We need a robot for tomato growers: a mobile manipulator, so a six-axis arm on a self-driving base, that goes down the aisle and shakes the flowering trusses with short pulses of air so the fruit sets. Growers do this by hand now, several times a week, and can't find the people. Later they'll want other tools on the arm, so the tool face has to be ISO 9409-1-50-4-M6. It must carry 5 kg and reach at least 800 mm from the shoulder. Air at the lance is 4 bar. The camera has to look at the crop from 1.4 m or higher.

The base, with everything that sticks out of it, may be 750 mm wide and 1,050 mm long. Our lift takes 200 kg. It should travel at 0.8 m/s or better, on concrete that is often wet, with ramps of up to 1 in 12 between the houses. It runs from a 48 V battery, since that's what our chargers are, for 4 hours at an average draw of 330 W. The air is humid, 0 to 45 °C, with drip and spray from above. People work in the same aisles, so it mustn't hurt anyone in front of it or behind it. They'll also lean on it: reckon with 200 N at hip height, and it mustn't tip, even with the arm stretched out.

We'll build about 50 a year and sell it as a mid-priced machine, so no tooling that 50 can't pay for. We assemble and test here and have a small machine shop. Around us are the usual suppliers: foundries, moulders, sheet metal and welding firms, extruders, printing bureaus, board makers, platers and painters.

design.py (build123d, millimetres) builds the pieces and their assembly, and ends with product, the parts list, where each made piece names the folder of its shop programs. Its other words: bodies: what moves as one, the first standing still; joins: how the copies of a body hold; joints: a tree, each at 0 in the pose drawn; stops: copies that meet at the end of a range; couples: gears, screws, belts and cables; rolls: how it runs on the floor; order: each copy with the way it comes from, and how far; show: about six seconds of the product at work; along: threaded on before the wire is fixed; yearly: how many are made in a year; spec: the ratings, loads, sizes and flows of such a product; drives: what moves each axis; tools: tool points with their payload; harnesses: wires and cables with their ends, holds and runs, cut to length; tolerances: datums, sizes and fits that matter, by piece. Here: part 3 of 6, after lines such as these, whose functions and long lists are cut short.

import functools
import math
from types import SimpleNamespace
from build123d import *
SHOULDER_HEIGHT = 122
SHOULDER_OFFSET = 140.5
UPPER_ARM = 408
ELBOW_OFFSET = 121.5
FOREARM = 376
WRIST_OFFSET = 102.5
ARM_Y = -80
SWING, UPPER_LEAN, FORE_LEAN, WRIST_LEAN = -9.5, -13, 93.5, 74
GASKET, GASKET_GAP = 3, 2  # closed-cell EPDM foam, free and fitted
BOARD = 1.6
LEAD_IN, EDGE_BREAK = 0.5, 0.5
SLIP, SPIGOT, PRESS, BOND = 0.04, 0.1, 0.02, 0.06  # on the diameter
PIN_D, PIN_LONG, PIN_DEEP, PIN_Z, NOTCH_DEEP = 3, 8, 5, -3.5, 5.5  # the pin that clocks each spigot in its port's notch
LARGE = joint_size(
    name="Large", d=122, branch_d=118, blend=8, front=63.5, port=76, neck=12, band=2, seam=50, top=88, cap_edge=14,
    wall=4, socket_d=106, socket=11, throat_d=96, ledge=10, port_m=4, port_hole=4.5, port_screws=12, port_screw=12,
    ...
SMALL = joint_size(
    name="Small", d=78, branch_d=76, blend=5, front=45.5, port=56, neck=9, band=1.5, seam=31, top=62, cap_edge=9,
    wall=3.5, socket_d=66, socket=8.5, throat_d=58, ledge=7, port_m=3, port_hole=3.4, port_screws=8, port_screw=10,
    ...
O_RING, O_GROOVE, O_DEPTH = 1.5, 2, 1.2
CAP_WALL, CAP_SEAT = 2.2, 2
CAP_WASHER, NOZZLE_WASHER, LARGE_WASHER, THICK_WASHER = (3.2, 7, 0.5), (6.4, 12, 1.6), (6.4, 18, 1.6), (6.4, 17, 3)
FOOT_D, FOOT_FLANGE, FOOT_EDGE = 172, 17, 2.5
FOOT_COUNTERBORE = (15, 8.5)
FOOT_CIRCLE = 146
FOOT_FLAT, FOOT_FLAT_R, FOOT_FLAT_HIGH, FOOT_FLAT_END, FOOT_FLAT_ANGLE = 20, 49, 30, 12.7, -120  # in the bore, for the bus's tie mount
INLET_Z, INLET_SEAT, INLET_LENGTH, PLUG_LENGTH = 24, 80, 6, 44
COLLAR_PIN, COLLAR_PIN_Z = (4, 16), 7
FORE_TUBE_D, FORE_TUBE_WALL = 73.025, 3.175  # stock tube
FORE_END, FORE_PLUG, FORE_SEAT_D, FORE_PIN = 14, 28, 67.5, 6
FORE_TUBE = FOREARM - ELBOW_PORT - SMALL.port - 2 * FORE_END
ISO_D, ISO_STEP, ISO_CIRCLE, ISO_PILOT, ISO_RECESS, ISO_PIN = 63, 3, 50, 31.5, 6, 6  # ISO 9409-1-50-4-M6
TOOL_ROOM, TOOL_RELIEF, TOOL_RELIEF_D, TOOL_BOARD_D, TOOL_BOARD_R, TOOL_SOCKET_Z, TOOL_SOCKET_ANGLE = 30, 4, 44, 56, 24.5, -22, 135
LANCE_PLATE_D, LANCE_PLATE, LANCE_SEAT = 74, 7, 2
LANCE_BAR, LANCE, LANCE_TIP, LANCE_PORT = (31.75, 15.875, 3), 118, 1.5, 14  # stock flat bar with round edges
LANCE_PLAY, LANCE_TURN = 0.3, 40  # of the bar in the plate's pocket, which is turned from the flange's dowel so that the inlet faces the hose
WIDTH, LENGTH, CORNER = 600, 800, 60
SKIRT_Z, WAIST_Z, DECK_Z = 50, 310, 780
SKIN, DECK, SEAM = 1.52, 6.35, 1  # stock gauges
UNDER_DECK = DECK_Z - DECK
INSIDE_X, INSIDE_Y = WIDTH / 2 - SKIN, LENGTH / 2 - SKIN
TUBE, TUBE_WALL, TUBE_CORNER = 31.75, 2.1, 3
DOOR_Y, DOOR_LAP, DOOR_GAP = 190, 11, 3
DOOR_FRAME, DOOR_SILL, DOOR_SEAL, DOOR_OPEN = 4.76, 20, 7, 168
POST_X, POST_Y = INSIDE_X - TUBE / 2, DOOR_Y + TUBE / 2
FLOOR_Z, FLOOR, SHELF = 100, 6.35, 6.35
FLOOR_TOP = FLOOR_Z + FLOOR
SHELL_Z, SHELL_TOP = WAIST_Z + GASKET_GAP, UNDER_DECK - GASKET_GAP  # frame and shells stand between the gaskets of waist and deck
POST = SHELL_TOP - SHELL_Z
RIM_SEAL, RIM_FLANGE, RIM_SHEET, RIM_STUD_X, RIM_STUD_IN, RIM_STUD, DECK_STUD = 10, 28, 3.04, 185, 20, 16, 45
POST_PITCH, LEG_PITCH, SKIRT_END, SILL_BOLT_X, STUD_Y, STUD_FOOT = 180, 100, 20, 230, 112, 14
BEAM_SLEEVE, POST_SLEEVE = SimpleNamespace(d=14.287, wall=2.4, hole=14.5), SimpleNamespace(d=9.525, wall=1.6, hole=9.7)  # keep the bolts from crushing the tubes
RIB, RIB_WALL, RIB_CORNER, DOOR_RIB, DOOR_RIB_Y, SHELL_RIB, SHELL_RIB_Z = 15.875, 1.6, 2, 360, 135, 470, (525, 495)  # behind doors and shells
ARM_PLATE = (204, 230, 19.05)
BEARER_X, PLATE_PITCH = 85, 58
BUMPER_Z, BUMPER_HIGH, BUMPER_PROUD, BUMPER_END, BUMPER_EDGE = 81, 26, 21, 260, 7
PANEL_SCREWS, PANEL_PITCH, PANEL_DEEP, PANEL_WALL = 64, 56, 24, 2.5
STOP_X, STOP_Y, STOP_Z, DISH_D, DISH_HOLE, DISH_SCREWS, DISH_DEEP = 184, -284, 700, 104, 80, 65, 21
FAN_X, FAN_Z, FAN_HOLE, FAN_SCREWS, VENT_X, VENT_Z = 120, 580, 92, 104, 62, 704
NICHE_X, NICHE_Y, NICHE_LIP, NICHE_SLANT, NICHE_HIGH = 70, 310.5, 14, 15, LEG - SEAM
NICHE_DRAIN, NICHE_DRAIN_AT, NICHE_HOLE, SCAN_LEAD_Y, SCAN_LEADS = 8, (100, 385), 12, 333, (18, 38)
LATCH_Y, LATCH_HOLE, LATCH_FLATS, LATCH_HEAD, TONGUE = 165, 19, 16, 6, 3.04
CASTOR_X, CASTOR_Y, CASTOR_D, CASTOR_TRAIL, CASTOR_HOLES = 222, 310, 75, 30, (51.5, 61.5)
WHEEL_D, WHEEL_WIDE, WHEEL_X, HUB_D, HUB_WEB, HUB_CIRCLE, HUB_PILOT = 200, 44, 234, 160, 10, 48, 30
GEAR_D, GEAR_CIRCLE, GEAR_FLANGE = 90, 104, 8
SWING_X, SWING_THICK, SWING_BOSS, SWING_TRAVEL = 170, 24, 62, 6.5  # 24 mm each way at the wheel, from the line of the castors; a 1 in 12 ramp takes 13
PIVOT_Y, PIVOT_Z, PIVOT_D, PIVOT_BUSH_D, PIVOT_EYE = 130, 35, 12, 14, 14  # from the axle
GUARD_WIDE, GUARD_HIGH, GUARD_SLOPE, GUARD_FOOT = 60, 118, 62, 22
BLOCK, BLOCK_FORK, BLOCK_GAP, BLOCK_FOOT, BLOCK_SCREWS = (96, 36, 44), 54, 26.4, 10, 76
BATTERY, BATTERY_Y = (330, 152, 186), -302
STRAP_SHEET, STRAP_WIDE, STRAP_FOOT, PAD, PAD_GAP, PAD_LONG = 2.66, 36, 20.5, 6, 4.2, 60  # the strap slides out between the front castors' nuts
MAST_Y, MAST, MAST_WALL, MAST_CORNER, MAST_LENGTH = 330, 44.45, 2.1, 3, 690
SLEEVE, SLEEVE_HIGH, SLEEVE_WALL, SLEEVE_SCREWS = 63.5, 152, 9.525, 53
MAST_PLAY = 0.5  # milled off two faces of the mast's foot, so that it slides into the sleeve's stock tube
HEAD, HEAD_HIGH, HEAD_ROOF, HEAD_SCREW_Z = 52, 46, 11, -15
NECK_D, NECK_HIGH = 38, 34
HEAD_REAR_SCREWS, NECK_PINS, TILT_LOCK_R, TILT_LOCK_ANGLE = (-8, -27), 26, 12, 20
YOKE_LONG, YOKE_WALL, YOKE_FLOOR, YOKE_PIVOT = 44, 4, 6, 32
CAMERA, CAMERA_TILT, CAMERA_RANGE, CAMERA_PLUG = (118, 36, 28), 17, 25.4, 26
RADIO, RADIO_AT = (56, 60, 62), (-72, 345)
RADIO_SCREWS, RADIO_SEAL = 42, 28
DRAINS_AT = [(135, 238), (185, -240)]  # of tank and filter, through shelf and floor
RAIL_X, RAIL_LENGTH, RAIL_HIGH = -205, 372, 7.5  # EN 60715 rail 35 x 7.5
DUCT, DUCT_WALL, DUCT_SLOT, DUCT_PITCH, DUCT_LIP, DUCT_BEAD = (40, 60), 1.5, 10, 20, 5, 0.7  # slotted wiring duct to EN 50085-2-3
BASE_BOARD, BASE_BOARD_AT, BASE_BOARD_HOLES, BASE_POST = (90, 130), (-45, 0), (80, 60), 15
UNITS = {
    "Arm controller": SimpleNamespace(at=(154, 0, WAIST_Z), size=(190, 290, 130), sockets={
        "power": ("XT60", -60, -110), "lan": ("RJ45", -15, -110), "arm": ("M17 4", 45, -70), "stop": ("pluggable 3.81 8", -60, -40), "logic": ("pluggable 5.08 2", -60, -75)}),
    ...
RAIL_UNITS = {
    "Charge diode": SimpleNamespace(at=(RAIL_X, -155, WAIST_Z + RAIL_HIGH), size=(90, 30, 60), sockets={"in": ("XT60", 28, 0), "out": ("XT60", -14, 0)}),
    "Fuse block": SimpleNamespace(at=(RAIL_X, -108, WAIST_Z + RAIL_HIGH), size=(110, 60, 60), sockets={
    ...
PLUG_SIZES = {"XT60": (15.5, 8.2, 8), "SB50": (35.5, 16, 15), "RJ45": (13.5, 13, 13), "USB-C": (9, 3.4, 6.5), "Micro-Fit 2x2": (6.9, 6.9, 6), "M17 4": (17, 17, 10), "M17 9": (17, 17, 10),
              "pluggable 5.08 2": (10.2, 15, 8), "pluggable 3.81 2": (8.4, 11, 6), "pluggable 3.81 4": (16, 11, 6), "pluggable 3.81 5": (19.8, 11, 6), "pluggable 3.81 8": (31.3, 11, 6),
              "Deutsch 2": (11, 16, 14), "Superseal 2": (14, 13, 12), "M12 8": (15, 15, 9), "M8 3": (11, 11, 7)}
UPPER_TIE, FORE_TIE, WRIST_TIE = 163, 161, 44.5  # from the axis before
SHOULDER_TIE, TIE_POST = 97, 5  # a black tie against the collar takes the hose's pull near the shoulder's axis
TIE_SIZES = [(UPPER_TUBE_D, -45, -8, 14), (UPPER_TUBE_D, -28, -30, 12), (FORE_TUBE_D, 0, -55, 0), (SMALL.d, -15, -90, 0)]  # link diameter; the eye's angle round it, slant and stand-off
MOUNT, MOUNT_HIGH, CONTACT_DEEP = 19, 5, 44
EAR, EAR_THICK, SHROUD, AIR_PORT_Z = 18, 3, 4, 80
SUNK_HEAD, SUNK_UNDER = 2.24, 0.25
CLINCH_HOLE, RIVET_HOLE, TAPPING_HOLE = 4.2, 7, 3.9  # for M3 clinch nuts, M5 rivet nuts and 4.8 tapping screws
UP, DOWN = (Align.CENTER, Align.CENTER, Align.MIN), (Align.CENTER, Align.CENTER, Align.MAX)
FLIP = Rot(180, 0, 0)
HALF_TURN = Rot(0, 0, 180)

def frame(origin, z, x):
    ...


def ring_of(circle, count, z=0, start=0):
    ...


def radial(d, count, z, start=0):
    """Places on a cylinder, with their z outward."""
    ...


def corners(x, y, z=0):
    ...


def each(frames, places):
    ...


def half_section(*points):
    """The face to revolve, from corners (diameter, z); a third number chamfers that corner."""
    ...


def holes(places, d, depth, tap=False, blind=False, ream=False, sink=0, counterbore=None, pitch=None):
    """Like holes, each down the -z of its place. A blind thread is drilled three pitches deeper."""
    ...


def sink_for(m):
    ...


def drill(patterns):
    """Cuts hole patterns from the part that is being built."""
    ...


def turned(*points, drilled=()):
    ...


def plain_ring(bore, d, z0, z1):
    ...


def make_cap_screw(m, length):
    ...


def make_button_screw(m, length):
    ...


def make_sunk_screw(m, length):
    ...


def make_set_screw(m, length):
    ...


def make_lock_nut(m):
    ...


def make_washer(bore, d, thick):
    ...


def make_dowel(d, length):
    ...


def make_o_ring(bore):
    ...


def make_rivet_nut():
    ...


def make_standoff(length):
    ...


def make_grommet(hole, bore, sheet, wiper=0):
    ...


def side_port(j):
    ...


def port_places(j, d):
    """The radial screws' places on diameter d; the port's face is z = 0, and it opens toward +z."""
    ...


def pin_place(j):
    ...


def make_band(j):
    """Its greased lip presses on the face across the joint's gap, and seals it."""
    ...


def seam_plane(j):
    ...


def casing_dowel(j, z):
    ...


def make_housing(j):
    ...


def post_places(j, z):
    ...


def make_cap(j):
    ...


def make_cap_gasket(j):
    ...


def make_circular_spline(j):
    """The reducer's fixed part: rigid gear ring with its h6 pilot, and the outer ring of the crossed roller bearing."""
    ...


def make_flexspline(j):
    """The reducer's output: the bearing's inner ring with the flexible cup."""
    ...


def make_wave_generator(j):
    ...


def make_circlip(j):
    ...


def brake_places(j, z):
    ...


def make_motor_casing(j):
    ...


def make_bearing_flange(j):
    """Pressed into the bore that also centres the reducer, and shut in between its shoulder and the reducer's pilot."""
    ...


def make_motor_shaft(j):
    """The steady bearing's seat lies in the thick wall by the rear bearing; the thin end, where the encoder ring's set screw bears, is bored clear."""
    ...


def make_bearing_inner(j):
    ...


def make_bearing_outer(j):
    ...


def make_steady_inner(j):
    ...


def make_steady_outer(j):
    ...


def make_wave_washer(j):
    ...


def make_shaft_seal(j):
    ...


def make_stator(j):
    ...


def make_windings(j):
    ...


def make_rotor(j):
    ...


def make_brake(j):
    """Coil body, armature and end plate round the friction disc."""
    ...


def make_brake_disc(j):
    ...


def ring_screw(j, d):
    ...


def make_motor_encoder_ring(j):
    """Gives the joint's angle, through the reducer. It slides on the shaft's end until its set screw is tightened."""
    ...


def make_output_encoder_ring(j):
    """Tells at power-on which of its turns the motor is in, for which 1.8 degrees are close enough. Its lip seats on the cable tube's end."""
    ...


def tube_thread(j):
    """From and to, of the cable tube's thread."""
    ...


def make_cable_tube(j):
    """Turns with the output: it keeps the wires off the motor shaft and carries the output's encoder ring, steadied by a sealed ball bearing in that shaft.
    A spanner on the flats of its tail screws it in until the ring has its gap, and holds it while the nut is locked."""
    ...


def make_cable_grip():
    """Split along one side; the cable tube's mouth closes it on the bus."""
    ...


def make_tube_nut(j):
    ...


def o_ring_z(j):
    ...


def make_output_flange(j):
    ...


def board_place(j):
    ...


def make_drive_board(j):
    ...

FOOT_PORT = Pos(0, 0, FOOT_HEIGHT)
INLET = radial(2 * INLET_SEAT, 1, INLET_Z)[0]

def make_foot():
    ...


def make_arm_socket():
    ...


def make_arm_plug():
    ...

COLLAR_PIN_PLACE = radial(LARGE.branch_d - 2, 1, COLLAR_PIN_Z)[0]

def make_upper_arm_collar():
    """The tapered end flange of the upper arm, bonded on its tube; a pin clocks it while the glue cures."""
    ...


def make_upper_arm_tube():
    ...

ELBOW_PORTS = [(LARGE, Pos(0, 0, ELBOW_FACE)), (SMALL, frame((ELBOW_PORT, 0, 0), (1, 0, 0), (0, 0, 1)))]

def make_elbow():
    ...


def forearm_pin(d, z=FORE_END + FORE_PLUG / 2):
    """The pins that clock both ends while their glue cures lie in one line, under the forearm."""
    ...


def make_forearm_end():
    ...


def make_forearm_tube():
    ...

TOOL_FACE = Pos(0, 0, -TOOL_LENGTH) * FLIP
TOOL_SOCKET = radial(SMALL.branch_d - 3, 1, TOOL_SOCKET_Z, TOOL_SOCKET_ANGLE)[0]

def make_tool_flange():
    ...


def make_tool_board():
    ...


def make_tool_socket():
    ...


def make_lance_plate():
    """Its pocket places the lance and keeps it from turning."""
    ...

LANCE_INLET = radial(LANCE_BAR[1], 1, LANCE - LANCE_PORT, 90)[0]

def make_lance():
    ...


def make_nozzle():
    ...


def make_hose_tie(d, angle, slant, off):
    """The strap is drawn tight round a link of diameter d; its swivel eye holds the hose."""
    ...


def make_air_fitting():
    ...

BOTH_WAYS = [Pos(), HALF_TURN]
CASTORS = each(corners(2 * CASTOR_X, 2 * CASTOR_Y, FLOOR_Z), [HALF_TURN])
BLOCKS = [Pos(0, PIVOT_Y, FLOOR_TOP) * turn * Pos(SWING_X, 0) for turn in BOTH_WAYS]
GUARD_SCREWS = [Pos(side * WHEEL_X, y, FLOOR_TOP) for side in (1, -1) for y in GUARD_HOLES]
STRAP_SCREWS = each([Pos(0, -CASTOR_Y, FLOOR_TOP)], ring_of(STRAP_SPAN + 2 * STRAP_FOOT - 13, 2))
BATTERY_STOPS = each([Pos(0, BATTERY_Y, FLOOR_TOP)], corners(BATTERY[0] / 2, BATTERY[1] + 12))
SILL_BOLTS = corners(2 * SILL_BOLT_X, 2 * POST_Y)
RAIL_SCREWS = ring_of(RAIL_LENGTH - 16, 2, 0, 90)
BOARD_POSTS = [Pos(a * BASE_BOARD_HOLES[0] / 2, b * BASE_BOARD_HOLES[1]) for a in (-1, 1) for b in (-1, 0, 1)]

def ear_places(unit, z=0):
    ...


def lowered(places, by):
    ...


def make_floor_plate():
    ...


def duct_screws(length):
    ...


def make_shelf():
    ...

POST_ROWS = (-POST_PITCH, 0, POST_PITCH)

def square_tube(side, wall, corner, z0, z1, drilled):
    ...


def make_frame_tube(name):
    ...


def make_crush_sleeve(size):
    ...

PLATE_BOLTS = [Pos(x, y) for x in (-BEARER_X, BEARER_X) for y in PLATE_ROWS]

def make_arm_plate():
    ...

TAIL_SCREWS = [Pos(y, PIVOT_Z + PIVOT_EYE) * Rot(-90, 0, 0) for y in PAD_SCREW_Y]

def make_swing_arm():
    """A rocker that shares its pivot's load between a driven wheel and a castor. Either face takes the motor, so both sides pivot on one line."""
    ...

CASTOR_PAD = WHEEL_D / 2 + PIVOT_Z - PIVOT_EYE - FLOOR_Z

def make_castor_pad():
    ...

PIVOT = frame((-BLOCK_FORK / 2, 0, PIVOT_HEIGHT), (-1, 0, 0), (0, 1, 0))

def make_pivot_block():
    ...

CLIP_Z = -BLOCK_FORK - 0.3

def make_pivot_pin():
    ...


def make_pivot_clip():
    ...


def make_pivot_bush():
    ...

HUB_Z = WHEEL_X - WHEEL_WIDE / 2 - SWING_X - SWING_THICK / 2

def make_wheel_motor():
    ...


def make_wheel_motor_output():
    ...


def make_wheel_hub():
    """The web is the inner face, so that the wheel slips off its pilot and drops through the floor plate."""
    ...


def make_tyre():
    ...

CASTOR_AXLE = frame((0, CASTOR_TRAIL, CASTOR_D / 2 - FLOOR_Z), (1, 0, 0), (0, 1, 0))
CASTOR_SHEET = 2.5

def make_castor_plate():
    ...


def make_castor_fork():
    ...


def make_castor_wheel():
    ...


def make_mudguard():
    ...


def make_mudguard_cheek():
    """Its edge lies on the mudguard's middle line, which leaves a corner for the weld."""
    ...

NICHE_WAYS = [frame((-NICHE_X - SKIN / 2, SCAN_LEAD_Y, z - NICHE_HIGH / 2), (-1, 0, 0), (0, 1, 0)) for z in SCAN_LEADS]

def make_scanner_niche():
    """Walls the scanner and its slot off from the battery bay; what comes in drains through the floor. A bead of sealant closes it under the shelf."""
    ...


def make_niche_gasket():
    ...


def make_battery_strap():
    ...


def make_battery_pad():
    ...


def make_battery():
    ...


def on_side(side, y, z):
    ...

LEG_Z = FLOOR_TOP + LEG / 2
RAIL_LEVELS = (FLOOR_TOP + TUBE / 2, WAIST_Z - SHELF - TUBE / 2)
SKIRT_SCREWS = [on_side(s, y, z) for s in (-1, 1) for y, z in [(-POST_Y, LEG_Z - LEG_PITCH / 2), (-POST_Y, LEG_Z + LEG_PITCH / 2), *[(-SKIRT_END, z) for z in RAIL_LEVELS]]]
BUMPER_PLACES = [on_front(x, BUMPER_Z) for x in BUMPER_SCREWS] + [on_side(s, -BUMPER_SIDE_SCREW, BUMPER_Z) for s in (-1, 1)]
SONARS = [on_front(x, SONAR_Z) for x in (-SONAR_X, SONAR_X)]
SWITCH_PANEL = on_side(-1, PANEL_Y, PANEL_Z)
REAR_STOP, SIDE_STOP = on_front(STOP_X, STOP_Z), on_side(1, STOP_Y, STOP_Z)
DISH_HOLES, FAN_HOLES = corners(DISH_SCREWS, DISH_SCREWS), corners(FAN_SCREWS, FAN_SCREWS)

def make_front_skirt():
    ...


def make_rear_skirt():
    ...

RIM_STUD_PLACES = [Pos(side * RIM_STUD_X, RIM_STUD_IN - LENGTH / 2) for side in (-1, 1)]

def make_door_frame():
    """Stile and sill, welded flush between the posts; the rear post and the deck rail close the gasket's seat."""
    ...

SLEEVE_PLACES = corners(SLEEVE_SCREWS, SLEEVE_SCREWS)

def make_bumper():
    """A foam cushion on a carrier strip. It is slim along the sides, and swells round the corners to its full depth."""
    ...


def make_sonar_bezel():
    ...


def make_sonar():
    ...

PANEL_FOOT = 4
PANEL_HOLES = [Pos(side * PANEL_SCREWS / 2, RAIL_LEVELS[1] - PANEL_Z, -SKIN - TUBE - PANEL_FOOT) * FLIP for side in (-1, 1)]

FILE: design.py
def make_charge_cap():
    return turned((21.6, 4, 0.6), (26, 4), (26, 12), (30, 12), (30, 14.5, 0.8), (0, 14.5), (0, 12), (21.6, 12))


@functools.cache
def make_stop_dish():
    """Sets a stop button's neck back, within the bumper's line. The whole mushroom stands above the rim, and its edge still does when latched. It is bedded on sealant."""
    mouth, floor = DISH_HOLE - 0.8, DISH_HOLE - 20
    return turned((22.5, -DISH_DEEP - PANEL_WALL), (floor, -DISH_DEEP - PANEL_WALL, 1), (mouth, -2 * SKIN), (mouth, 0), (DISH_D, 0), (DISH_D, PANEL_WALL, 1), (mouth - 2 * PANEL_WALL, PANEL_WALL, 1),
                  (mouth - 2 * PANEL_WALL, -2 * SKIN), (floor - 2 * PANEL_WALL + 1, -DISH_DEEP), (22.5, -DISH_DEEP), drilled=[holes(lowered(DISH_HOLES, -PANEL_WALL), 3.8, PANEL_WALL)])

@functools.cache
def make_stop_button():
    return turned((0, -14), (22, -14, 0.8), (22, 0), (29.5, 0), (29.5, 11, 1), (20, 11), (20, 20), (40, 24), (40, 33), (30, 38), (0, 39))


FAN_LEAD = Pos(0, -42, -30) * FLIP


@functools.cache
def make_filter(fan):
    """A louvred grille over a filter mat, with a fan behind it or as an outlet."""
    with BuildPart() as grille:
        with BuildSketch():
            RectangleRounded(118, 118, 6)
        extrude(amount=10)
        with BuildSketch(Plane.XY.offset(10)):
            with GridLocations(44, 10, 2, 8):
                Rectangle(38, 7)
        extrude(amount=10, dir=(0, 0.6, -0.8), mode=Mode.SUBTRACT)
        with BuildSketch():
            RectangleRounded(FAN_HOLE - 1, FAN_HOLE - 1, 5)
            Circle(39, mode=Mode.SUBTRACT)
            if fan:
                Circle(16)
                with PolarLocations(26, 7):
                    Rectangle(23, 2, rotation=20)
        extrude(amount=-30 if fan else -8)
        drill([holes(lowered(FAN_HOLES, -10), 3.6, 10, counterbore=(7, 7))])
    return grille.part


# ---------------------------------------------------------------- mast, camera and radio
def mast_screws(d):
    """They draw the mast against the sleeve's rear wall."""
    return [radial(d, 1, z, 90)[0] for z in (25, SLEEVE_HIGH - 25)]


def head_screws(d):
    return radial(d, 1, HEAD_SCREW_Z, 270) + [radial(d, 1, z, 90)[0] for z in HEAD_REAR_SCREWS]


def sleeve_holes():
    return [holes([p * FLIP for p in SLEEVE_PLACES], 6, 16, tap=True, blind=True), holes(mast_screws(SLEEVE), 6, SLEEVE_WALL)]


def make_mast_sleeve():
    return square_tube(SLEEVE, SLEEVE_WALL, MAST_CORNER, 0, SLEEVE_HIGH, sleeve_holes())


def mast_holes():
    return [holes(lowered(head_screws(MAST), -MAST_LENGTH), TAPPING_HOLE, MAST_WALL), holes(mast_screws(MAST), RIVET_HOLE, MAST_WALL, sink=RIVET_HOLE + 1)]


def make_mast():
    with BuildPart() as mast:
        add(square_tube(MAST, MAST_WALL, MAST_CORNER, 0, MAST_LENGTH, mast_holes()))
        with PolarLocations(MAST / 2, 2, -90, 180):
            Box(2 * MAST_PLAY, MAST, SLEEVE_HIGH + MAST_PLAY, align=UP, mode=Mode.SUBTRACT)
    return mast.part


def neck_pin_slots():
    """The neck's pins set the pan by the slots' sides, whatever the print shrinks along them."""
    with BuildSketch(mode=Mode.PRIVATE) as slots:
        with PolarLocations(NECK_PINS / 2, 2):
            SlotCenterToCenter(1, PIN_D + SPIGOT)
    return slots.sketch


def make_mast_head():
    with BuildPart() as head:
        with BuildSketch(Plane.XY.offset(HEAD_ROOF)):
            RectangleRounded(HEAD, HEAD, 4)
        extrude(amount=-HEAD_HIGH)
        with BuildSketch():
            RectangleRounded(MAST + 0.5, MAST + 0.5, MAST_CORNER)
        extrude(amount=-HEAD_HIGH, mode=Mode.SUBTRACT)
        chamfer(head.edges().group_by(Axis.Z)[0], 0.8)
        drill([holes([Pos(0, 0, HEAD_ROOF)], 6.6, HEAD_ROOF), holes(head_screws(HEAD), 5.6, 5)])
        extrude(neck_pin_slots(), HEAD_ROOF, mode=Mode.SUBTRACT)
    return head.part


NECK_ENDS = [FLIP, Pos(0, 0, NECK_HIGH)]


def neck_holes():
    return [holes(NECK_ENDS, 6, 14, tap=True, blind=True), holes(each(NECK_ENDS, ring_of(NECK_PINS, 2)), PIN_D, PIN_DEEP, ream=True, blind=True)]


def make_camera_neck():
    return turned((5, 0), (NECK_D - 2, 0, LEAD_IN), (NECK_D - 2, 12), (NECK_D + 4, NECK_HIGH - 4), (NECK_D + 4, NECK_HIGH, LEAD_IN), (5, NECK_HIGH), drilled=neck_holes())


YOKE_WIDE = CAMERA[1] + 0.4 + 2 * YOKE_WALL


def tilt_lock(y):
    return Rot(0, -TILT_LOCK_ANGLE, 0) * frame((-TILT_LOCK_R, y, 0), (0, 1, 0), (1, 0, 0))


def make_camera_yoke():
    with BuildPart() as yoke:
        Box(YOKE_LONG, YOKE_WIDE, YOKE_PIVOT + 11, align=UP)
        fillet(yoke.edges().filter_by(Axis.Y).group_by(Axis.Z)[-1], 16)
        with Locations((0, 0, YOKE_FLOOR)):
            Box(YOKE_LONG, YOKE_WIDE - 2 * YOKE_WALL, 2 * YOKE_PIVOT, align=UP, mode=Mode.SUBTRACT)
        with BuildSketch(Plane.XZ.shift_origin((0, 0, YOKE_PIVOT))):
            with BuildLine(mode=Mode.PRIVATE):
                arc = CenterArc((0, 0), TILT_LOCK_R, 180 + TILT_LOCK_ANGLE - CAMERA_RANGE, 2 * CAMERA_RANGE)
            SlotArc(arc, 4.5)
        extrude(amount=-YOKE_WIDE, mode=Mode.SUBTRACT)
        drill([holes([Pos(0, 0, YOKE_FLOOR)], 6.6, YOKE_FLOOR, sink=sink_for(6)), holes(radial(YOKE_WIDE, 2, YOKE_PIVOT, 90), 5.3, YOKE_WALL)])
        extrude(neck_pin_slots(), YOKE_FLOOR, mode=Mode.SUBTRACT)
    return yoke.part


def make_camera():
    with BuildPart() as camera:
        with BuildSketch(Plane.YZ):
            RectangleRounded(*CAMERA[1:], 7)
        extrude(amount=CAMERA[0] / 2, both=True)
        fillet(camera.edges().group_by(Axis.X)[0] + camera.edges().group_by(Axis.X)[-1], 2.5)
        drill([holes(radial(CAMERA[1], 2, 0, 90), 5, 8), holes([tilt_lock(CAMERA[1] / 2)], 4, 8), holes(radial(CAMERA[0], 1, 0), 20, 4),
               holes([Pos(30, 0, -CAMERA[2] / 2) * FLIP], 6.35, 7)])  # the last: 1/4-20 tripod thread
        with Locations((-CAMERA[0] / 2, 0, 0)):
            Box(13, 8.4, 2.6, mode=Mode.SUBTRACT)  # USB-C
    return camera.part


def make_camera_window():
    return turned((0, -4), (20, -4), (20, -2), (0, -2))


def make_camera_plug():
    with BuildPart() as plug:
        with Locations((-6, 0, 12)):
            Box(12, 14, CAMERA_PLUG, align=DOWN)
        fillet(plug.edges().group_by(Axis.X)[0], 4)
        Box(12, 8.4, 2.6)
    return plug.part


def make_radio():
    with BuildPart() as radio:
        Box(*RADIO, align=UP)
        fillet(radio.edges().filter_by(Axis.Z), 4)
        with Locations((-RADIO[0] / 2 - 7, 0, 4)):
            Cone(4.5, 3, 98, align=UP)
            with Locations(Pos(0, 0, 8) * Rot(0, 90, 0)):
                Cylinder(3.5, 8, align=UP)
        add_sockets([("RJ45", FLIP)])
        add(plain_ring(RADIO_SEAL - 0.5, RADIO_SEAL - 0.5 + 2 * O_GROOVE, 0, O_DEPTH), mode=Mode.SUBTRACT)
        drill([holes([p * FLIP for p in ring_of(RADIO_SCREWS, 2)], 6, 15)])
    return radio.part


# ---------------------------------------------------------------- bought electrics and air supply
def add_sockets(sockets):
    for plug, place in sockets:
        wide, deep, inside = PLUG_SIZES[plug]
        with Locations(place):
            Box(wide + 3, deep + 3, SHROUD, align=DOWN)
            Box(wide + 0.4, deep + 0.4, inside, align=DOWN, mode=Mode.SUBTRACT)
            with Locations((0, 0, -1)):
                Box(0.6 * wide, 0.3 * deep, inside, align=DOWN)  # contacts


def add_m8_socket(place):
    with Locations(place):
        Cylinder(4, SHROUD, align=DOWN)  # IEC 61076-2-104
        Cylinder(2.8, 7, align=DOWN, mode=Mode.SUBTRACT)
        Cylinder(1, 7, align=DOWN)  # contacts


def add_ears(unit):
    Box(unit.size[0] + 2 * EAR, unit.size[1], EAR_THICK, align=UP)
    drill([holes(ear_places(unit, EAR_THICK), 4.8, EAR_THICK)])


def top_socket(unit, name):
    plug, x, y = unit.sockets[name]
    return plug, Pos(x, y, unit.size[2] + SHROUD)


def make_electric_unit(name):
    unit = UNITS[name]
    with BuildPart() as case:
        Box(*unit.size, align=UP)
        fillet(case.edges().filter_by(Axis.Z), 3)
        with Locations((0, 0, unit.size[2] / 2)):
            with GridLocations(16, unit.size[1], 10, 2):
                Box(7, 6, 0.6 * unit.size[2], mode=Mode.SUBTRACT)
        add_ears(unit)
        add_sockets([top_socket(unit, socket) for socket in unit.sockets])
    return case.part


def make_rail_unit(name):
    unit = RAIL_UNITS[name]
    with BuildPart() as case:
        Box(*unit.size, align=UP)
        chamfer(case.edges().filter_by(Axis.Y).group_by(Axis.Z)[-1], 2)
        Box(44, unit.size[1], 4, align=DOWN)
        Box(35, unit.size[1], 1, align=DOWN, mode=Mode.SUBTRACT)
        Box(31, unit.size[1], 4, align=DOWN, mode=Mode.SUBTRACT)
        if hasattr(unit, "knob"):
            with Locations(*radial(unit.size[0], 1, 0.7 * unit.size[2], 180)):
                Cylinder(unit.knob / 2, 14, align=UP)
        add_sockets([top_socket(unit, socket) for socket in unit.sockets])
    return case.part


def make_din_rail():
    with BuildPart() as rail:
        Box(27, RAIL_LENGTH, RAIL_HIGH, align=UP)
        with Locations((0, 0, RAIL_HIGH)):
            Box(35, RAIL_LENGTH, 1, align=DOWN)
            Box(25, RAIL_LENGTH, RAIL_HIGH - 1, align=DOWN, mode=Mode.SUBTRACT)
        drill([holes(each([Pos(0, 0, 1)], RAIL_SCREWS), 4.8, 1)])
    return rail.part


def duct_beads(length):
    """The lid snaps by two round beads into grooves across the duct's fingers."""
    with BuildPart(mode=Mode.PRIVATE) as beads:
        with BuildSketch(Plane.XZ):
            with Locations((0, DUCT[1] - DUCT_LIP + 2 * DUCT_BEAD)), GridLocations(DUCT[0], 0, 2, 1):
                Circle(DUCT_BEAD)
        extrude(amount=length / 2, both=True)
    return beads.part


def make_duct(length):
    wide, high = DUCT
    with BuildPart() as duct:
        Box(wide, length, high, align=UP)
        with Locations((0, 0, DUCT_WALL)):
            Box(wide - 2 * DUCT_WALL, length, high, align=UP, mode=Mode.SUBTRACT)
        with Locations((0, 0, DUCT_LIP)), GridLocations(0, DUCT_PITCH, 1, length // DUCT_PITCH):
            Box(wide, DUCT_SLOT, high, align=UP, mode=Mode.SUBTRACT)
        add(duct_beads(length), mode=Mode.SUBTRACT)
        drill([holes(duct_screws(length), 4.5, DUCT_WALL)])
    return duct.part


def make_duct_lid(length):
    wide, high = DUCT
    with BuildPart() as lid:
        with Locations((0, 0, high - DUCT_LIP)):
            Box(wide + 2 * DUCT_WALL, length, DUCT_LIP + DUCT_WALL, align=UP)
            Box(wide, length, DUCT_LIP, align=UP, mode=Mode.SUBTRACT)
        add(duct_beads(length))
    return lid.part


def make_scanner():
    unit = UNITS["Scanner"]
    with BuildPart() as scanner:
        Box(*unit.size[:2], 46, align=UP)
        revolve(half_section((0, 46), (76, 46), (64, 85), (68, 85), (68, unit.size[2], 3), (0, unit.size[2])), Axis.Z)
        add_ears(unit)
    return scanner.part


AIR_PORTS = {"Compressor": [Pos(40, 0, 120)], "Air tank": [Pos(-60, 0, 120), Pos(60, 0, 120)],
             "Filter regulator": [radial(44, 1, AIR_PORT_Z, angle)[0] for angle in (90, 180)], "Pulse valve": [radial(36, 1, AIR_PORT_Z)[0], Pos(0, 0, 95)]}
DRAIN_COCKS = {"Air tank": Pos(85, 0, 130), "Filter regulator": radial(52, 1, 24, 120)[0]}


def finish_air_unit(name):
    add_ears(UNITS[name])
    drill([holes(AIR_PORTS[name], 5, 6)])


def make_compressor():
    with BuildPart() as compressor:
        with GridLocations(100, 44, 2, 2):
            Cylinder(9, 24, align=UP)  # rubber mounts
        with Locations(Pos(0, 0, 46) * Rot(0, 90, 0)):
            Cylinder(34, 136)
        with Locations((40, 0, 46)):
            Cylinder(21, 74, align=UP)
        with Locations(*[(40, 0, 88 + 7 * k) for k in range(5)]):
            Box(52, 52, 3)
        finish_air_unit("Compressor")
    return compressor.part


def make_air_tank():
    with BuildPart() as tank:
        with Locations(Pos(0, 0, 60) * Rot(0, 90, 0)):
            Cylinder(56, 226)
        fillet(tank.edges().filter_by(GeomType.CIRCLE), 20)
        with GridLocations(120, 0, 2, 1):
            Box(4, 70, 30, align=UP)
        with Locations(*AIR_PORTS["Air tank"]):
            Cylinder(9, 10, align=DOWN)
        with Locations((-15, 0, 110)):
            Cylinder(12, 40, align=UP)  # pressure switch
        with Locations((25, 0, 110)):
            Cylinder(6, 28, align=UP)  # relief valve
        with Locations(DRAIN_COCKS["Air tank"]):
            Cylinder(5, 20, align=DOWN)  # drain cock on a dip tube
        finish_air_unit("Air tank")
    return tank.part


def make_filter_regulator():
    with BuildPart() as regulator:
        revolve(half_section((0, 10), (34, 10, 8), (34, 112), (28, 112), (28, 140, 2), (0, 140)), Axis.Z)
        with Locations((0, 0, AIR_PORT_Z)):
            Box(44, 44, 30)
        with Locations((21, 0, 0)):
            Box(2, 44, AIR_PORT_Z, align=UP)
        with Locations(DRAIN_COCKS["Filter regulator"]):
            Cylinder(5, 12, align=DOWN)
        finish_air_unit("Filter regulator")
    return regulator.part


def make_pulse_valve():
    with BuildPart() as valve:
        with Locations((0, 0, AIR_PORT_Z)):
            Box(36, 30, 30)
        with Locations((0, 0, 25)):
            Box(26, 26, 40, align=UP)  # coil
        with Locations((0, -16, 0)):
            Box(36, 2, AIR_PORT_Z, align=UP)
        finish_air_unit("Pulse valve")
    return valve.part


def make_tie_mount():
    with BuildPart() as mount:
        Box(MOUNT, MOUNT, 2, align=UP)
        Box(8, 11, MOUNT_HIGH, align=UP)
        with Locations((0, 0, 2)):
            Box(8, 4.5, 1.6, align=UP, mode=Mode.SUBTRACT)
    return mount.part


def make_base_board():
    with BuildPart() as board:
        Box(*BASE_BOARD, BOARD, align=UP)
        drill([holes(each([Pos(0, 0, BOARD)], BOARD_POSTS), 3.2, BOARD)])
    return board.part


# ---------------------------------------------------------------- places
FOOT = Pos(0, ARM_Y, DECK_Z)
UPRIGHT = Vector(0, 0, 1)
OUTWARD, ACROSS = (Vector(v).rotate(Axis.Z, SWING) for v in ((1, 0, 0), (0, -1, 0)))


def leaning(angle):
    return OUTWARD * math.sin(math.radians(angle)) + UPRIGHT * math.cos(math.radians(angle))


UPPER_WAY, FORE_WAY, WRIST_WAY, TOOL_WAY = leaning(UPPER_LEAN), leaning(FORE_LEAN), leaning(WRIST_LEAN), leaning(WRIST_LEAN + 90)
J1 = frame(FOOT.position + UPRIGHT * SHOULDER_HEIGHT, UPRIGHT, ACROSS)
J2 = frame(J1.position + ACROSS * SHOULDER_OFFSET, ACROSS, UPPER_WAY)
J3 = frame(J2.position + UPPER_WAY * UPPER_ARM, ACROSS, -UPPER_WAY)
ELBOW = frame(J3.position - ACROSS * ELBOW_OFFSET, ACROSS, FORE_WAY)
J4 = frame(ELBOW.position + FORE_WAY * FOREARM, -ACROSS, -FORE_WAY)
J5 = frame(J4.position + ACROSS * WRIST_OFFSET, -WRIST_WAY, -ACROSS)
J6 = frame(J5.position + WRIST_WAY * WRIST_OFFSET, -TOOL_WAY, -WRIST_WAY)
TOOL = J6 * Pos(0, 0, SMALL.output_z)
JOINTS, SIZES = [J1, J2, J3, J4, J5, J6], 3 * [LARGE] + 3 * [SMALL]
DRIVEN_PORTS = [FOOT * FOOT_PORT, J1 * side_port(LARGE), ELBOW * ELBOW_PORTS[0][1], J5 * side_port(SMALL), J6 * side_port(SMALL), TOOL]
OUTPUTS = [port * Pos(0, 0, -j.output_z) for port, j in zip(DRIVEN_PORTS, SIZES)]
UPPER_PORTS, FORE_PORTS = [J2 * side_port(LARGE), J3 * side_port(LARGE)], [ELBOW * ELBOW_PORTS[1][1], J4 * side_port(SMALL)]
LARGE_JOINTS, LARGE_OUTPUTS, LARGE_PORTS = JOINTS[:3], OUTPUTS[:3], DRIVEN_PORTS[:3] + UPPER_PORTS
SMALL_JOINTS, SMALL_OUTPUTS, SMALL_PORTS = JOINTS[3:], OUTPUTS[3:], DRIVEN_PORTS[3:] + FORE_PORTS
CAP_SEATS = [joint * place for joint, j in zip(JOINTS, SIZES) for place in post_places(j, j.cap_z + CAP_SEAT)]
CABLE_GRIP = J6 * Pos(0, 0, tube_thread(SMALL)[0])
FLANGE = TOOL * TOOL_FACE
LANCE_PLATE_AT = FLANGE * Rot(0, 0, -LANCE_TURN)
LANCE_AT = LANCE_PLATE_AT * Pos(0, 0, LANCE_PLATE - LANCE_SEAT) * HALF_TURN
HOSE_TIES = [*[frame(J2.position + UPPER_WAY * along, UPPER_WAY, -ACROSS) for along in (SHOULDER_TIE, UPPER_TIE)], frame(ELBOW.position + FORE_WAY * FORE_TIE, FORE_WAY, ACROSS),
             frame(J5.position + WRIST_WAY * WRIST_TIE, WRIST_WAY, -TOOL_WAY)]

MID_Z = SHELL_Z + POST / 2
BEARER_Z = UNDER_DECK - ARM_PLATE[2] - TUBE / 2
PLATE_AT = Pos(0, ARM_Y, UNDER_DECK - ARM_PLATE[2])
AXLES = [frame((side * SWING_X, 0, WHEEL_D / 2), (1, 0, 0), (0, 1, 0)) for side in (1, -1)]
GEARS = each(BOTH_WAYS, [AXLES[0] * Pos(0, 0, SWING_THICK / 2)])
CASTOR_PADS = [Pos(CASTOR_X, CASTOR_Y, FLOOR_Z), Pos(-CASTOR_X, CASTOR_Y, FLOOR_Z + CASTOR_PAD) * Rot(0, 180, 0)]
HUBS = each(GEARS, [Pos(0, 0, HUB_Z)])
DOORS = each([on_side(1, 0, MID_Z), on_side(-1, 0, MID_Z) * HALF_TURN], [Pos(0, 0, GASKET_GAP)])
STOPS = [SIDE_STOP, HALF_TURN * REAR_STOP]
DRAIN_WAYS = [Pos(*at, z) for z in (FLOOR_TOP, WAIST_Z) for at in DRAINS_AT]
RIB_PLACE = Pos(0, 0, -SKIN - RIB / 2) * Rot(0, 90, 0)
LATCHES = each(DOORS, [Pos(LATCH_Y, 0)])
STRIPS = each(BOTH_WAYS, [frame((x, -DOOR_Y - TUBE, MID_Z), (0, -1, 0), (1, 0, 0)) for x in (POST_X, -POST_X)])
STRIP_SCREWS = each(STRIPS, [Pos(0, y, -TUBE) * FLIP for y in POST_ROWS])
STUDS = corners(2 * POST_X, 2 * STUD_Y, UNDER_DECK)
BEAM_SLEEVES = each([Pos(0, 0, RAIL_LEVELS[1]), Pos(0, 0, WAIST_Z + TUBE / 2)], SILL_BOLTS) + each([Pos(0, ARM_Y, BEARER_Z)], PLATE_BOLTS) + lowered(STUDS, GASKET_GAP + TUBE / 2)
RIM_STUDS = each(each(BOTH_WAYS, RIM_STUD_PLACES), [Pos(0, 0, UNDER_DECK)])
DECK_SEATS = each(lowered(STUDS, GASKET_GAP + TUBE) + lowered(RIM_STUDS, GASKET_GAP + RIM_SHEET), [FLIP])
GUARDS = [frame((side * WHEEL_X, 0, FLOOR_TOP), (1, 0, 0), (0, 1, 0)) for side in (1, -1)]
NICHE = Pos(0, 0, FLOOR_TOP + NICHE_HIGH / 2)
NICHE_LIPS = [frame((side * (WIDTH / 2 - CORNER - NICHE_LIP / 2), INSIDE_Y - GASKET_GAP, 0), (0, 1, 0), (1, 0, 0)) for side in (-1, 1)]
BATTERY_AT = Pos(0, BATTERY_Y, FLOOR_TOP)
BASE_BOARD_PLACE = Pos(*BASE_BOARD_AT, WAIST_Z + BASE_POST)
MAST_FOOT = Pos(0, MAST_Y, DECK_Z)
MAST_AT = MAST_FOOT * Pos(MAST_PLAY / 2, 0)
MAST_TOP = MAST_AT * Pos(0, 0, MAST_LENGTH)
YOKE = MAST_TOP * Pos(0, 0, HEAD_ROOF + NECK_HIGH)
CAMERA_AT = YOKE * Pos(0, 0, YOKE_PIVOT) * Rot(0, CAMERA_TILT, 0)
RADIO_PLACE = Pos(*RADIO_AT, DECK_Z)
AIR_FITTINGS = [Pos(UNITS[name].at) * port for name, ports in AIR_PORTS.items() for port in ports] + [LANCE_AT * LANCE_INLET]
SILL_TOP, BEAM_FOOT = WAIST_Z + TUBE, BEARER_Z - TUBE / 2
PANEL_NUTS = each(each([SWITCH_PANEL], PANEL_HOLES), [Pos(0, 0, -PANEL_FOOT)])
TIE_MOUNTS = {  # what each sticks on, and where
    **{f"{name} sensor": ("Floor plate-1", Pos(x, -245, FLOOR_TOP)) for name, x in (("left", -215), ("right", 215))},
    "front bumper": ("Cross tube-1", Pos(130, -POST_Y, WAIST_Z - SHELF - TUBE) * Rot(0, 0, 90) * FLIP), "front bumper 2": ("Cross tube-1", Pos(-10, -POST_Y, WAIST_Z - SHELF - TUBE) * Rot(0, 0, 90) * FLIP),
    **{name: ("Cross tube-2", Pos(x, POST_Y, WAIST_Z - SHELF - TUBE) * FLIP) for name, x in (("rear bumper", -144), ("scanner stop", -122), ("scanner", -100))},
    "charge link": ("Floor plate-1", Pos(-140, -210, FLOOR_TOP) * Rot(0, 0, 90)), "battery data": ("Cross tube-1", Pos(-150, -POST_Y, WAIST_Z - SHELF - TUBE) * Rot(0, 0, 90) * FLIP),
    "tank hose": ("Arm controller-1", Pos(235, 60, WAIST_Z + UNITS["Arm controller"].size[2])),
    "valve": ("Cross tube-3", Pos(75, -POST_Y, SILL_TOP)),
    **{name: ("Cross tube-4", Pos(x, POST_Y, SILL_TOP)) for name, x in (("compressor", -85), ("left fan", -35), ("pressure switch", -12), ("right fan", 20))},
    **{name: ("Cross tube-5", Pos(x, -POST_Y, BEAM_FOOT) * FLIP) for name, x in (("camera 2", -125), ("radio 2", -30), ("lance hose", 5), ("side stop", 40))},
    **{name: ("Cross tube-6", Pos(x, POST_Y, BEAM_FOOT) * FLIP) for name, x in (("rear stop", -200), ("camera", -125), ("radio", -45))},
    **{name: ("Arm bearer-1", Pos(-BEARER_X, y, BEAM_FOOT) * Rot(0, 0, 90) * FLIP) for name, y in (("side stop 2", ARM_Y), ("lance hose 2", ARM_Y - PLATE_PITCH))},
    "foot bus": ("Foot-1", FOOT * Rot(0, 0, FOOT_FLAT_ANGLE) * frame((FOOT_FLAT_R, 0, FOOT_FLAT_HIGH - MOUNT / 2 - 1), (-1, 0, 0), UPRIGHT))}


def port_screw_places(j):
    return port_places(j, j.neck_d - 2 * SUNK_UNDER)


def flipped(places):
    return each(places, [FLIP])


def copies(piece, frames, places=(Pos(),)):
    return [place * piece for place in each(frames, places)]


if __name__ == "__main__":
    assembly = Compound(children=[
        *copies(make_housing(LARGE), LARGE_JOINTS),  # Large housing
        *copies(make_motor_casing(LARGE), LARGE_JOINTS),  # Large motor casing
        *copies(make_stator(LARGE), LARGE_JOINTS),  # Large motor stator
        *copies(make_windings(LARGE), LARGE_JOINTS),  # Large motor windings
        *copies(make_rotor(LARGE), LARGE_JOINTS),  # Large motor rotor
        *copies(make_motor_shaft(LARGE), LARGE_JOINTS),  # Large motor shaft
        *copies(make_bearing_outer(LARGE), LARGE_JOINTS, [Pos(0, 0, LARGE.bearing_z), Pos(0, 0, LARGE.wall_z)]),  # Large bearing outer ring
        *copies(make_bearing_inner(LARGE), LARGE_JOINTS, [Pos(0, 0, LARGE.bearing_z), Pos(0, 0, LARGE.wall_z)]),  # Large bearing inner ring
        *copies(make_wave_washer(LARGE), LARGE_JOINTS),  # Large wave washer
        *copies(make_bearing_flange(LARGE), LARGE_JOINTS),  # Large bearing flange
        *copies(make_shaft_seal(LARGE), LARGE_JOINTS),  # Large shaft seal
        *copies(make_dowel(*LARGE.dowel), LARGE_JOINTS, [casing_dowel(LARGE, LARGE.casing_z + 0.3) * FLIP]),  # Large casing dowel
        *copies(make_circlip(LARGE), LARGE_JOINTS),  # Large circlip
        *copies(make_circular_spline(LARGE), LARGE_JOINTS),  # Large circular spline
        *copies(make_wave_generator(LARGE), LARGE_JOINTS),  # Large wave generator
        *copies(make_flexspline(LARGE), LARGE_OUTPUTS),  # Large flexspline
        *copies(make_cap_screw(LARGE.m, LARGE.screw), LARGE_JOINTS, flipped(ring_of(LARGE.circle, LARGE.screws, LARGE.flange_z))),  # Large reducer screw
        *copies(make_output_flange(LARGE), LARGE_OUTPUTS),  # Large output flange
        *copies(make_o_ring(LARGE.pilot_d - 2 * O_DEPTH), LARGE_OUTPUTS, [Pos(0, 0, o_ring_z(LARGE))]),  # Large O-ring
        *copies(make_cable_tube(LARGE), LARGE_OUTPUTS),  # Large cable tube
        *copies(make_tube_nut(LARGE), LARGE_OUTPUTS, [Pos(0, 0, LARGE.nut_z)]),  # Large tube nut
        *copies(make_cap_screw(LARGE.output_m, LARGE.output_screw), LARGE_OUTPUTS, flipped(ring_of(LARGE.output_circle, LARGE.output_screws, LARGE.output_z - LARGE.web))),  # Large output screw, thread lock
        *copies(make_steady_outer(LARGE), LARGE_JOINTS, [Pos(0, 0, LARGE.steady_z)]),  # Large steady bearing outer ring
        *copies(make_steady_inner(LARGE), LARGE_OUTPUTS, [Pos(0, 0, LARGE.steady_z)]),  # Large steady bearing inner ring
        *copies(make_output_encoder_ring(LARGE), LARGE_OUTPUTS),  # Large output encoder ring
        *copies(make_motor_encoder_ring(LARGE), LARGE_JOINTS),  # Large motor encoder ring
        *copies(make_set_screw(3, 4), LARGE_JOINTS, [ring_screw(LARGE, LARGE.end_d + 8 - SLIP / 2)]),  # Large ring set screw
        *copies(make_brake(LARGE), LARGE_JOINTS),  # Large brake
        *copies(make_brake_disc(LARGE), LARGE_JOINTS),  # Large brake disc
        *copies(make_cap_screw(LARGE.brake_m, LARGE.brake_screw), LARGE_JOINTS, brake_places(LARGE, LARGE.rear_z + LARGE.brake - LARGE.brake_m)),  # Large brake screw
        *copies(make_standoff(LARGE.post), LARGE_JOINTS, post_places(LARGE, LARGE.rear_z)),  # Large board standoff
        *copies(make_drive_board(LARGE), LARGE_JOINTS, [board_place(LARGE)]),  # Large drive board
        *copies(make_standoff(LARGE.cap_post), LARGE_JOINTS, post_places(LARGE, LARGE.board_z + BOARD)),  # Large cap standoff
        *copies(make_cap_gasket(LARGE), LARGE_JOINTS, [seam_plane(LARGE).location]),  # Large cap gasket
        *copies(make_cap(LARGE), LARGE_JOINTS),  # Large cap
        *copies(make_sunk_screw(LARGE.port_m, LARGE.port_screw), LARGE_PORTS, port_screw_places(LARGE)),  # Large port screw
        *copies(make_dowel(PIN_D, PIN_LONG), LARGE_PORTS, [pin_place(LARGE) * Pos(0, 0, -PIN_DEEP)]),  # Large port pin
        *copies(make_band(LARGE), LARGE_PORTS),  # Large band
        *copies(make_housing(SMALL), SMALL_JOINTS),  # Small housing
        *copies(make_motor_casing(SMALL), SMALL_JOINTS),  # Small motor casing
        *copies(make_stator(SMALL), SMALL_JOINTS),  # Small motor stator
        *copies(make_windings(SMALL), SMALL_JOINTS),  # Small motor windings
        *copies(make_rotor(SMALL), SMALL_JOINTS),  # Small motor rotor
        *copies(make_motor_shaft(SMALL), SMALL_JOINTS),  # Small motor shaft
        *copies(make_bearing_outer(SMALL), SMALL_JOINTS, [Pos(0, 0, SMALL.bearing_z), Pos(0, 0, SMALL.wall_z)]),  # Small bearing outer ring
        *copies(make_bearing_inner(SMALL), SMALL_JOINTS, [Pos(0, 0, SMALL.bearing_z), Pos(0, 0, SMALL.wall_z)]),  # Small bearing inner ring
        *copies(make_wave_washer(SMALL), SMALL_JOINTS),  # Small wave washer
        *copies(make_bearing_flange(SMALL), SMALL_JOINTS),  # Small bearing flange
        *copies(make_shaft_seal(SMALL), SMALL_JOINTS),  # Small shaft seal
        *copies(make_dowel(*SMALL.dowel), SMALL_JOINTS, [casing_dowel(SMALL, SMALL.casing_z + 0.3) * FLIP]),  # Small casing dowel
        *copies(make_circlip(SMALL), SMALL_JOINTS),  # Small circlip
        *copies(make_circular_spline(SMALL), SMALL_JOINTS),  # Small circular spline
        *copies(make_wave_generator(SMALL), SMALL_JOINTS),  # Small wave generator
        *copies(make_flexspline(SMALL), SMALL_OUTPUTS),  # Small flexspline
        *copies(make_cap_screw(SMALL.m, SMALL.screw), SMALL_JOINTS, flipped(ring_of(SMALL.circle, SMALL.screws, SMALL.flange_z))),  # Small reducer screw
        *copies(make_output_flange(SMALL), SMALL_OUTPUTS),  # Small output flange
        *copies(make_o_ring(SMALL.pilot_d - 2 * O_DEPTH), SMALL_OUTPUTS, [Pos(0, 0, o_ring_z(SMALL))]),  # Small O-ring
        *copies(make_cable_tube(SMALL), SMALL_OUTPUTS),  # Small cable tube
        *copies(make_tube_nut(SMALL), SMALL_OUTPUTS, [Pos(0, 0, SMALL.nut_z)]),  # Small tube nut

        *copies(make_cap_screw(SMALL.output_m, SMALL.output_screw), SMALL_OUTPUTS, flipped(ring_of(SMALL.output_circle, SMALL.output_screws, SMALL.output_z - SMALL.web))),  # Small output screw, thread lock
        *copies(make_steady_outer(SMALL), SMALL_JOINTS, [Pos(0, 0, SMALL.steady_z)]),  # Small steady bearing outer ring
        *copies(make_steady_inner(SMALL), SMALL_OUTPUTS, [Pos(0, 0, SMALL.steady_z)]),  # Small steady bearing inner ring
        *copies(make_output_encoder_ring(SMALL), SMALL_OUTPUTS),  # Small output encoder ring
        *copies(make_motor_encoder_ring(SMALL), SMALL_JOINTS),  # Small motor encoder ring
        *copies(make_set_screw(3, 4), SMALL_JOINTS, [ring_screw(SMALL, SMALL.end_d + 8 - SLIP / 2)]),  # Small ring set screw
        *copies(make_brake(SMALL), SMALL_JOINTS),  # Small brake
        *copies(make_brake_disc(SMALL), SMALL_JOINTS),  # Small brake disc
        *copies(make_cap_screw(SMALL.brake_m, SMALL.brake_screw), SMALL_JOINTS, brake_places(SMALL, SMALL.rear_z + SMALL.brake - SMALL.brake_m)),  # Small brake screw
        *copies(make_standoff(SMALL.post), SMALL_JOINTS, post_places(SMALL, SMALL.rear_z)),  # Small board standoff
        *copies(make_drive_board(SMALL), SMALL_JOINTS, [board_place(SMALL)]),  # Small drive board
        *copies(make_standoff(SMALL.cap_post), SMALL_JOINTS, post_places(SMALL, SMALL.board_z + BOARD)),  # Small cap standoff
        *copies(make_cap_gasket(SMALL), SMALL_JOINTS, [seam_plane(SMALL).location]),  # Small cap gasket
        *copies(make_cap(SMALL), SMALL_JOINTS),  # Small cap
        *copies(make_sunk_screw(SMALL.port_m, SMALL.port_screw), SMALL_PORTS, port_screw_places(SMALL)),  # Small port screw
        *copies(make_dowel(PIN_D, PIN_LONG), SMALL_PORTS, [pin_place(SMALL) * Pos(0, 0, -PIN_DEEP)]),  # Small port pin
        *copies(make_band(SMALL), SMALL_PORTS),  # Small band
        *copies(make_washer(*CAP_WASHER), CAP_SEATS),  # Cap washer
        *copies(make_button_screw(3, 8), CAP_SEATS, [Pos(0, 0, CAP_WASHER[2])]),  # Cap screw
        FOOT * make_foot(),  # Foot-1
        *copies(make_cap_screw(8, 30), [FOOT], ring_of(FOOT_CIRCLE, 4, FOOT_FLANGE - FOOT_COUNTERBORE[1], 45)),  # Foot screw
        *copies(make_dowel(6, 28), [FOOT], ring_of(FOOT_CIRCLE, 2, -22, 90)),  # Foot dowel
        FOOT * INLET * make_arm_socket(),  # Arm socket-1
        FOOT * INLET * Pos(0, 0, INLET_LENGTH) * make_arm_plug(),  # Arm plug-1
        *copies(make_upper_arm_collar(), UPPER_PORTS),  # Upper arm collar
        *copies(make_dowel(*COLLAR_PIN), UPPER_PORTS, [COLLAR_PIN_PLACE * Pos(0, 0, -COLLAR_PIN[1] - 2)]),  # Collar pin
        UPPER_PORTS[0] * Pos(0, 0, UPPER_ARM / 2 - LARGE.port) * make_upper_arm_tube(),  # Upper arm tube-1
        ELBOW * make_elbow(),  # Elbow-1
        *copies(make_forearm_end(), FORE_PORTS),  # Forearm end
        *copies(make_dowel(PIN_D, FORE_PIN), FORE_PORTS, [forearm_pin(FORE_TUBE_D - 2 * FORE_PIN)]),  # Forearm pin
        FORE_PORTS[0] * Pos(0, 0, FORE_END + FORE_TUBE / 2) * make_forearm_tube(),  # Forearm tube-1
        CABLE_GRIP * make_cable_grip(),  # Cable grip-1
        TOOL * make_tool_flange(),  # Tool flange-1
        TOOL * Pos(0, 0, -TOOL_ROOM) * make_tool_board(),  # Tool board-1
        *copies(make_cap_screw(2.5, 6), [TOOL], ring_of(2 * TOOL_BOARD_R, 4, BOARD - TOOL_ROOM)),  # Tool board screw
        TOOL * TOOL_SOCKET * make_tool_socket(),  # Tool socket-1
        FLANGE * Pos(ISO_CIRCLE / 2, 0, -6) * make_dowel(ISO_PIN, 12),  # Tool dowel-1
        LANCE_PLATE_AT * make_lance_plate(),  # Lance plate-1
        *copies(make_sunk_screw(6, 16), [FLANGE], ring_of(ISO_CIRCLE, 4, LANCE_PLATE - SUNK_UNDER, 45)),  # Lance plate screw
        LANCE_AT * make_lance(),  # Lance-1
        FLANGE * Pos(0, 0, 1 - ISO_RECESS + SUNK_UNDER) * FLIP * make_sunk_screw(8, 25),  # Lance screw-1
        LANCE_AT * Pos(0, 0, LANCE) * make_washer(*NOZZLE_WASHER),  # Nozzle washer-1
        LANCE_AT * Pos(0, 0, LANCE + NOZZLE_WASHER[2]) * make_nozzle(),  # Nozzle-1
        *copies(make_air_fitting(), AIR_FITTINGS),  # Air fitting
        HOSE_TIES[0] * make_hose_tie(*TIE_SIZES[0]),  # Shoulder tie-1
        HOSE_TIES[1] * make_hose_tie(*TIE_SIZES[1]),  # Upper arm tie-1
        HOSE_TIES[2] * make_hose_tie(*TIE_SIZES[2]),  # Forearm tie-1
        HOSE_TIES[3] * make_hose_tie(*TIE_SIZES[3]),  # Wrist tie-1
        Pos(0, 0, FLOOR_Z) * make_floor_plate(),  # Floor plate-1
        *copies(make_frame_tube("Chassis leg"), [frame((s * POST_X, y, LEG_Z), UPRIGHT, (s, 0, 0)) for s in (-1, 1) for y in (-POST_Y, POST_Y)]),  # Chassis leg
        *copies(make_frame_tube("Chassis rail"), [frame((s * POST_X, 0, z), (0, 1, 0), (s, 0, 0)) for s in (-1, 1) for z in RAIL_LEVELS]),  # Chassis rail
        *copies(make_frame_tube("Cross tube"), [frame((0, y, z), (1, 0, 0), UPRIGHT) for z in (RAIL_LEVELS[1], WAIST_Z + TUBE / 2, BEARER_Z) for y in (-POST_Y, POST_Y)]),  # Cross tube
        *copies(make_frame_tube("Cabinet post"), corners(2 * POST_X, 2 * POST_Y, MID_Z), [Rot(0, 0, 90)]),  # Cabinet post
        *copies(make_frame_tube("Deck rail"), [frame((x, 0, SHELL_TOP - TUBE / 2), (0, 1, 0), UPRIGHT) for x in (-POST_X, POST_X)]),  # Deck rail
        *copies(make_frame_tube("Arm bearer"), [frame((x, 0, BEARER_Z), (0, 1, 0), UPRIGHT) for x in (-BEARER_X, BEARER_X)]),  # Arm bearer
        *copies(make_door_frame(), [frame((side * (INSIDE_X - DOOR_FRAME / 2), 0, MID_Z), (1, 0, 0), (0, 1, 0)) for side in (-1, 1)]),  # Door frame
        *copies(make_crush_sleeve(BEAM_SLEEVE), BEAM_SLEEVES),  # Beam sleeve
        *copies(make_crush_sleeve(POST_SLEEVE), corners(2 * POST_X, 2 * POST_Y, MID_Z), [Pos(0, 0, z) * Rot(90, 0, 0) for z in POST_ROWS]),  # Post sleeve
        Pos(0, 0, WAIST_Z - SHELF) * make_shelf(),  # Shelf-1
        *copies(make_cap_screw(8, 80), SILL_BOLTS, [Pos(0, 0, WAIST_Z + TUBE)]),  # Sill bolt
        *copies(make_lock_nut(8), SILL_BOLTS, [Pos(0, 0, WAIST_Z - SHELF - TUBE) * FLIP]),  # Sill nut
        PLATE_AT * make_arm_plate(),  # Arm plate-1
        *copies(make_cap_screw(8, 55), [PLATE_AT * Pos(0, 0, ARM_PLATE[2] - 9)], PLATE_BOLTS),  # Arm plate bolt
        *copies(make_lock_nut(8), [PLATE_AT * Pos(0, 0, -TUBE)], flipped(PLATE_BOLTS)),  # Arm plate nut
        *copies(make_castor_plate(), CASTORS),  # Castor plate
        *copies(make_castor_fork(), CASTORS),  # Castor fork
        *copies(make_castor_wheel(), CASTORS, [CASTOR_AXLE]),  # Castor wheel
        *copies(make_button_screw(8, 20), CASTORS, flipped(corners(*CASTOR_HOLES, -CASTOR_SHEET))),  # Castor screw
        *copies(make_lock_nut(8), CASTORS[::2], corners(*CASTOR_HOLES, FLOOR)),  # Castor nut
        *copies(make_pivot_block(), BLOCKS),  # Pivot block
        *copies(make_cap_screw(8, 30), BLOCKS, ring_of(BLOCK_SCREWS, 2, BLOCK_FOOT)),  # Pivot block screw
        *copies(make_lock_nut(8), BLOCKS, flipped(ring_of(BLOCK_SCREWS, 2, -FLOOR))),  # Pivot block nut
        *copies(make_pivot_pin(), BLOCKS, [PIVOT]),  # Pivot pin
        *copies(make_pivot_clip(), BLOCKS, [PIVOT * Pos(0, 0, CLIP_Z - 1.125)]),  # Pivot clip
        *copies(make_swing_arm(), AXLES),  # Swing arm
        *copies(make_pivot_bush(), AXLES, [Pos(PIVOT_Y, PIVOT_Z) * turn * Pos(0, 0, SWING_THICK / 2) for turn in (Pos(), FLIP)]),  # Pivot bush
        *copies(make_castor_pad(), CASTOR_PADS),  # Castor pad
        *copies(make_cap_screw(8, 45), AXLES, TAIL_SCREWS),  # Castor pad screw
        *copies(make_mudguard(), GUARDS),  # Mudguard
        *copies(make_mudguard_cheek(), GUARDS, [Pos(0, 0, side * (GUARD_WIDE + SKIN) / 2) for side in (-1, 1)]),  # Mudguard cheek
        *copies(make_button_screw(5, 8), GUARD_SCREWS, [Pos(0, 0, SKIN)]),  # Mudguard screw
        *copies(make_wheel_motor(), GEARS),  # Wheel motor
        *copies(make_wheel_motor_output(), GEARS),  # Wheel motor output
        *copies(make_cap_screw(6, 20), GEARS, ring_of(GEAR_CIRCLE, 6, GEAR_FLANGE)),  # Wheel motor screw
        *copies(make_wheel_hub(), HUBS),  # Wheel hub
        *copies(make_tyre(), HUBS),  # Tyre
        *copies(make_cap_screw(6, 20), HUBS, ring_of(HUB_CIRCLE, 6, HUB_WEB)),  # Hub screw
        NICHE * make_scanner_niche(),  # Scanner niche-1
        *copies(make_niche_gasket(), [NICHE], NICHE_LIPS),  # Niche gasket
        *copies(make_grommet(NICHE_HOLE, 5.5, SKIN), [NICHE], NICHE_WAYS),  # Niche grommet
        BATTERY_AT * make_battery(),  # Battery-1
        *copies(make_cap_screw(6, 8), BATTERY_STOPS),  # Battery stop screw
        *copies(make_battery_pad(), [Pos(0, -CASTOR_Y, FLOOR_TOP + BATTERY[2] + (PAD_GAP - PAD) / 2)], ring_of(BATTERY[0] - PAD_LONG - 20, 2)),  # Battery pad
        Pos(0, -CASTOR_Y, FLOOR_TOP) * Rot(90, 0, 0) * make_battery_strap(),  # Battery strap-1
        *copies(make_button_screw(5, 8), STRAP_SCREWS, [Pos(0, 0, STRAP_SHEET)]),  # Strap screw
        Pos(0, 0, SKIRT_Z) * make_front_skirt(),  # Front skirt-1
        HALF_TURN * Pos(0, 0, SKIRT_Z) * make_rear_skirt(),  # Rear skirt-1
        *copies(make_rivet_nut(), each(each(BOTH_WAYS, SKIRT_SCREWS), [Pos(0, 0, -SKIN)]) + each([MAST_AT], mast_screws(MAST)) + PANEL_NUTS),  # Rivet nut
        *copies(make_button_screw(5, 12), BOTH_WAYS, SKIRT_SCREWS),  # Skirt screw
        *copies(make_bumper(), BOTH_WAYS, [Pos(0, 0, BUMPER_Z)]),  # Bumper
        *copies(make_button_screw(5, 8), each(BOTH_WAYS, BUMPER_PLACES), [Pos(0, 0, -SKIN) * FLIP]),  # Bumper screw
        *copies(make_sonar_bezel(), SONARS),  # Sensor bezel
        *copies(make_sonar(), SONARS),  # Ultrasonic sensor
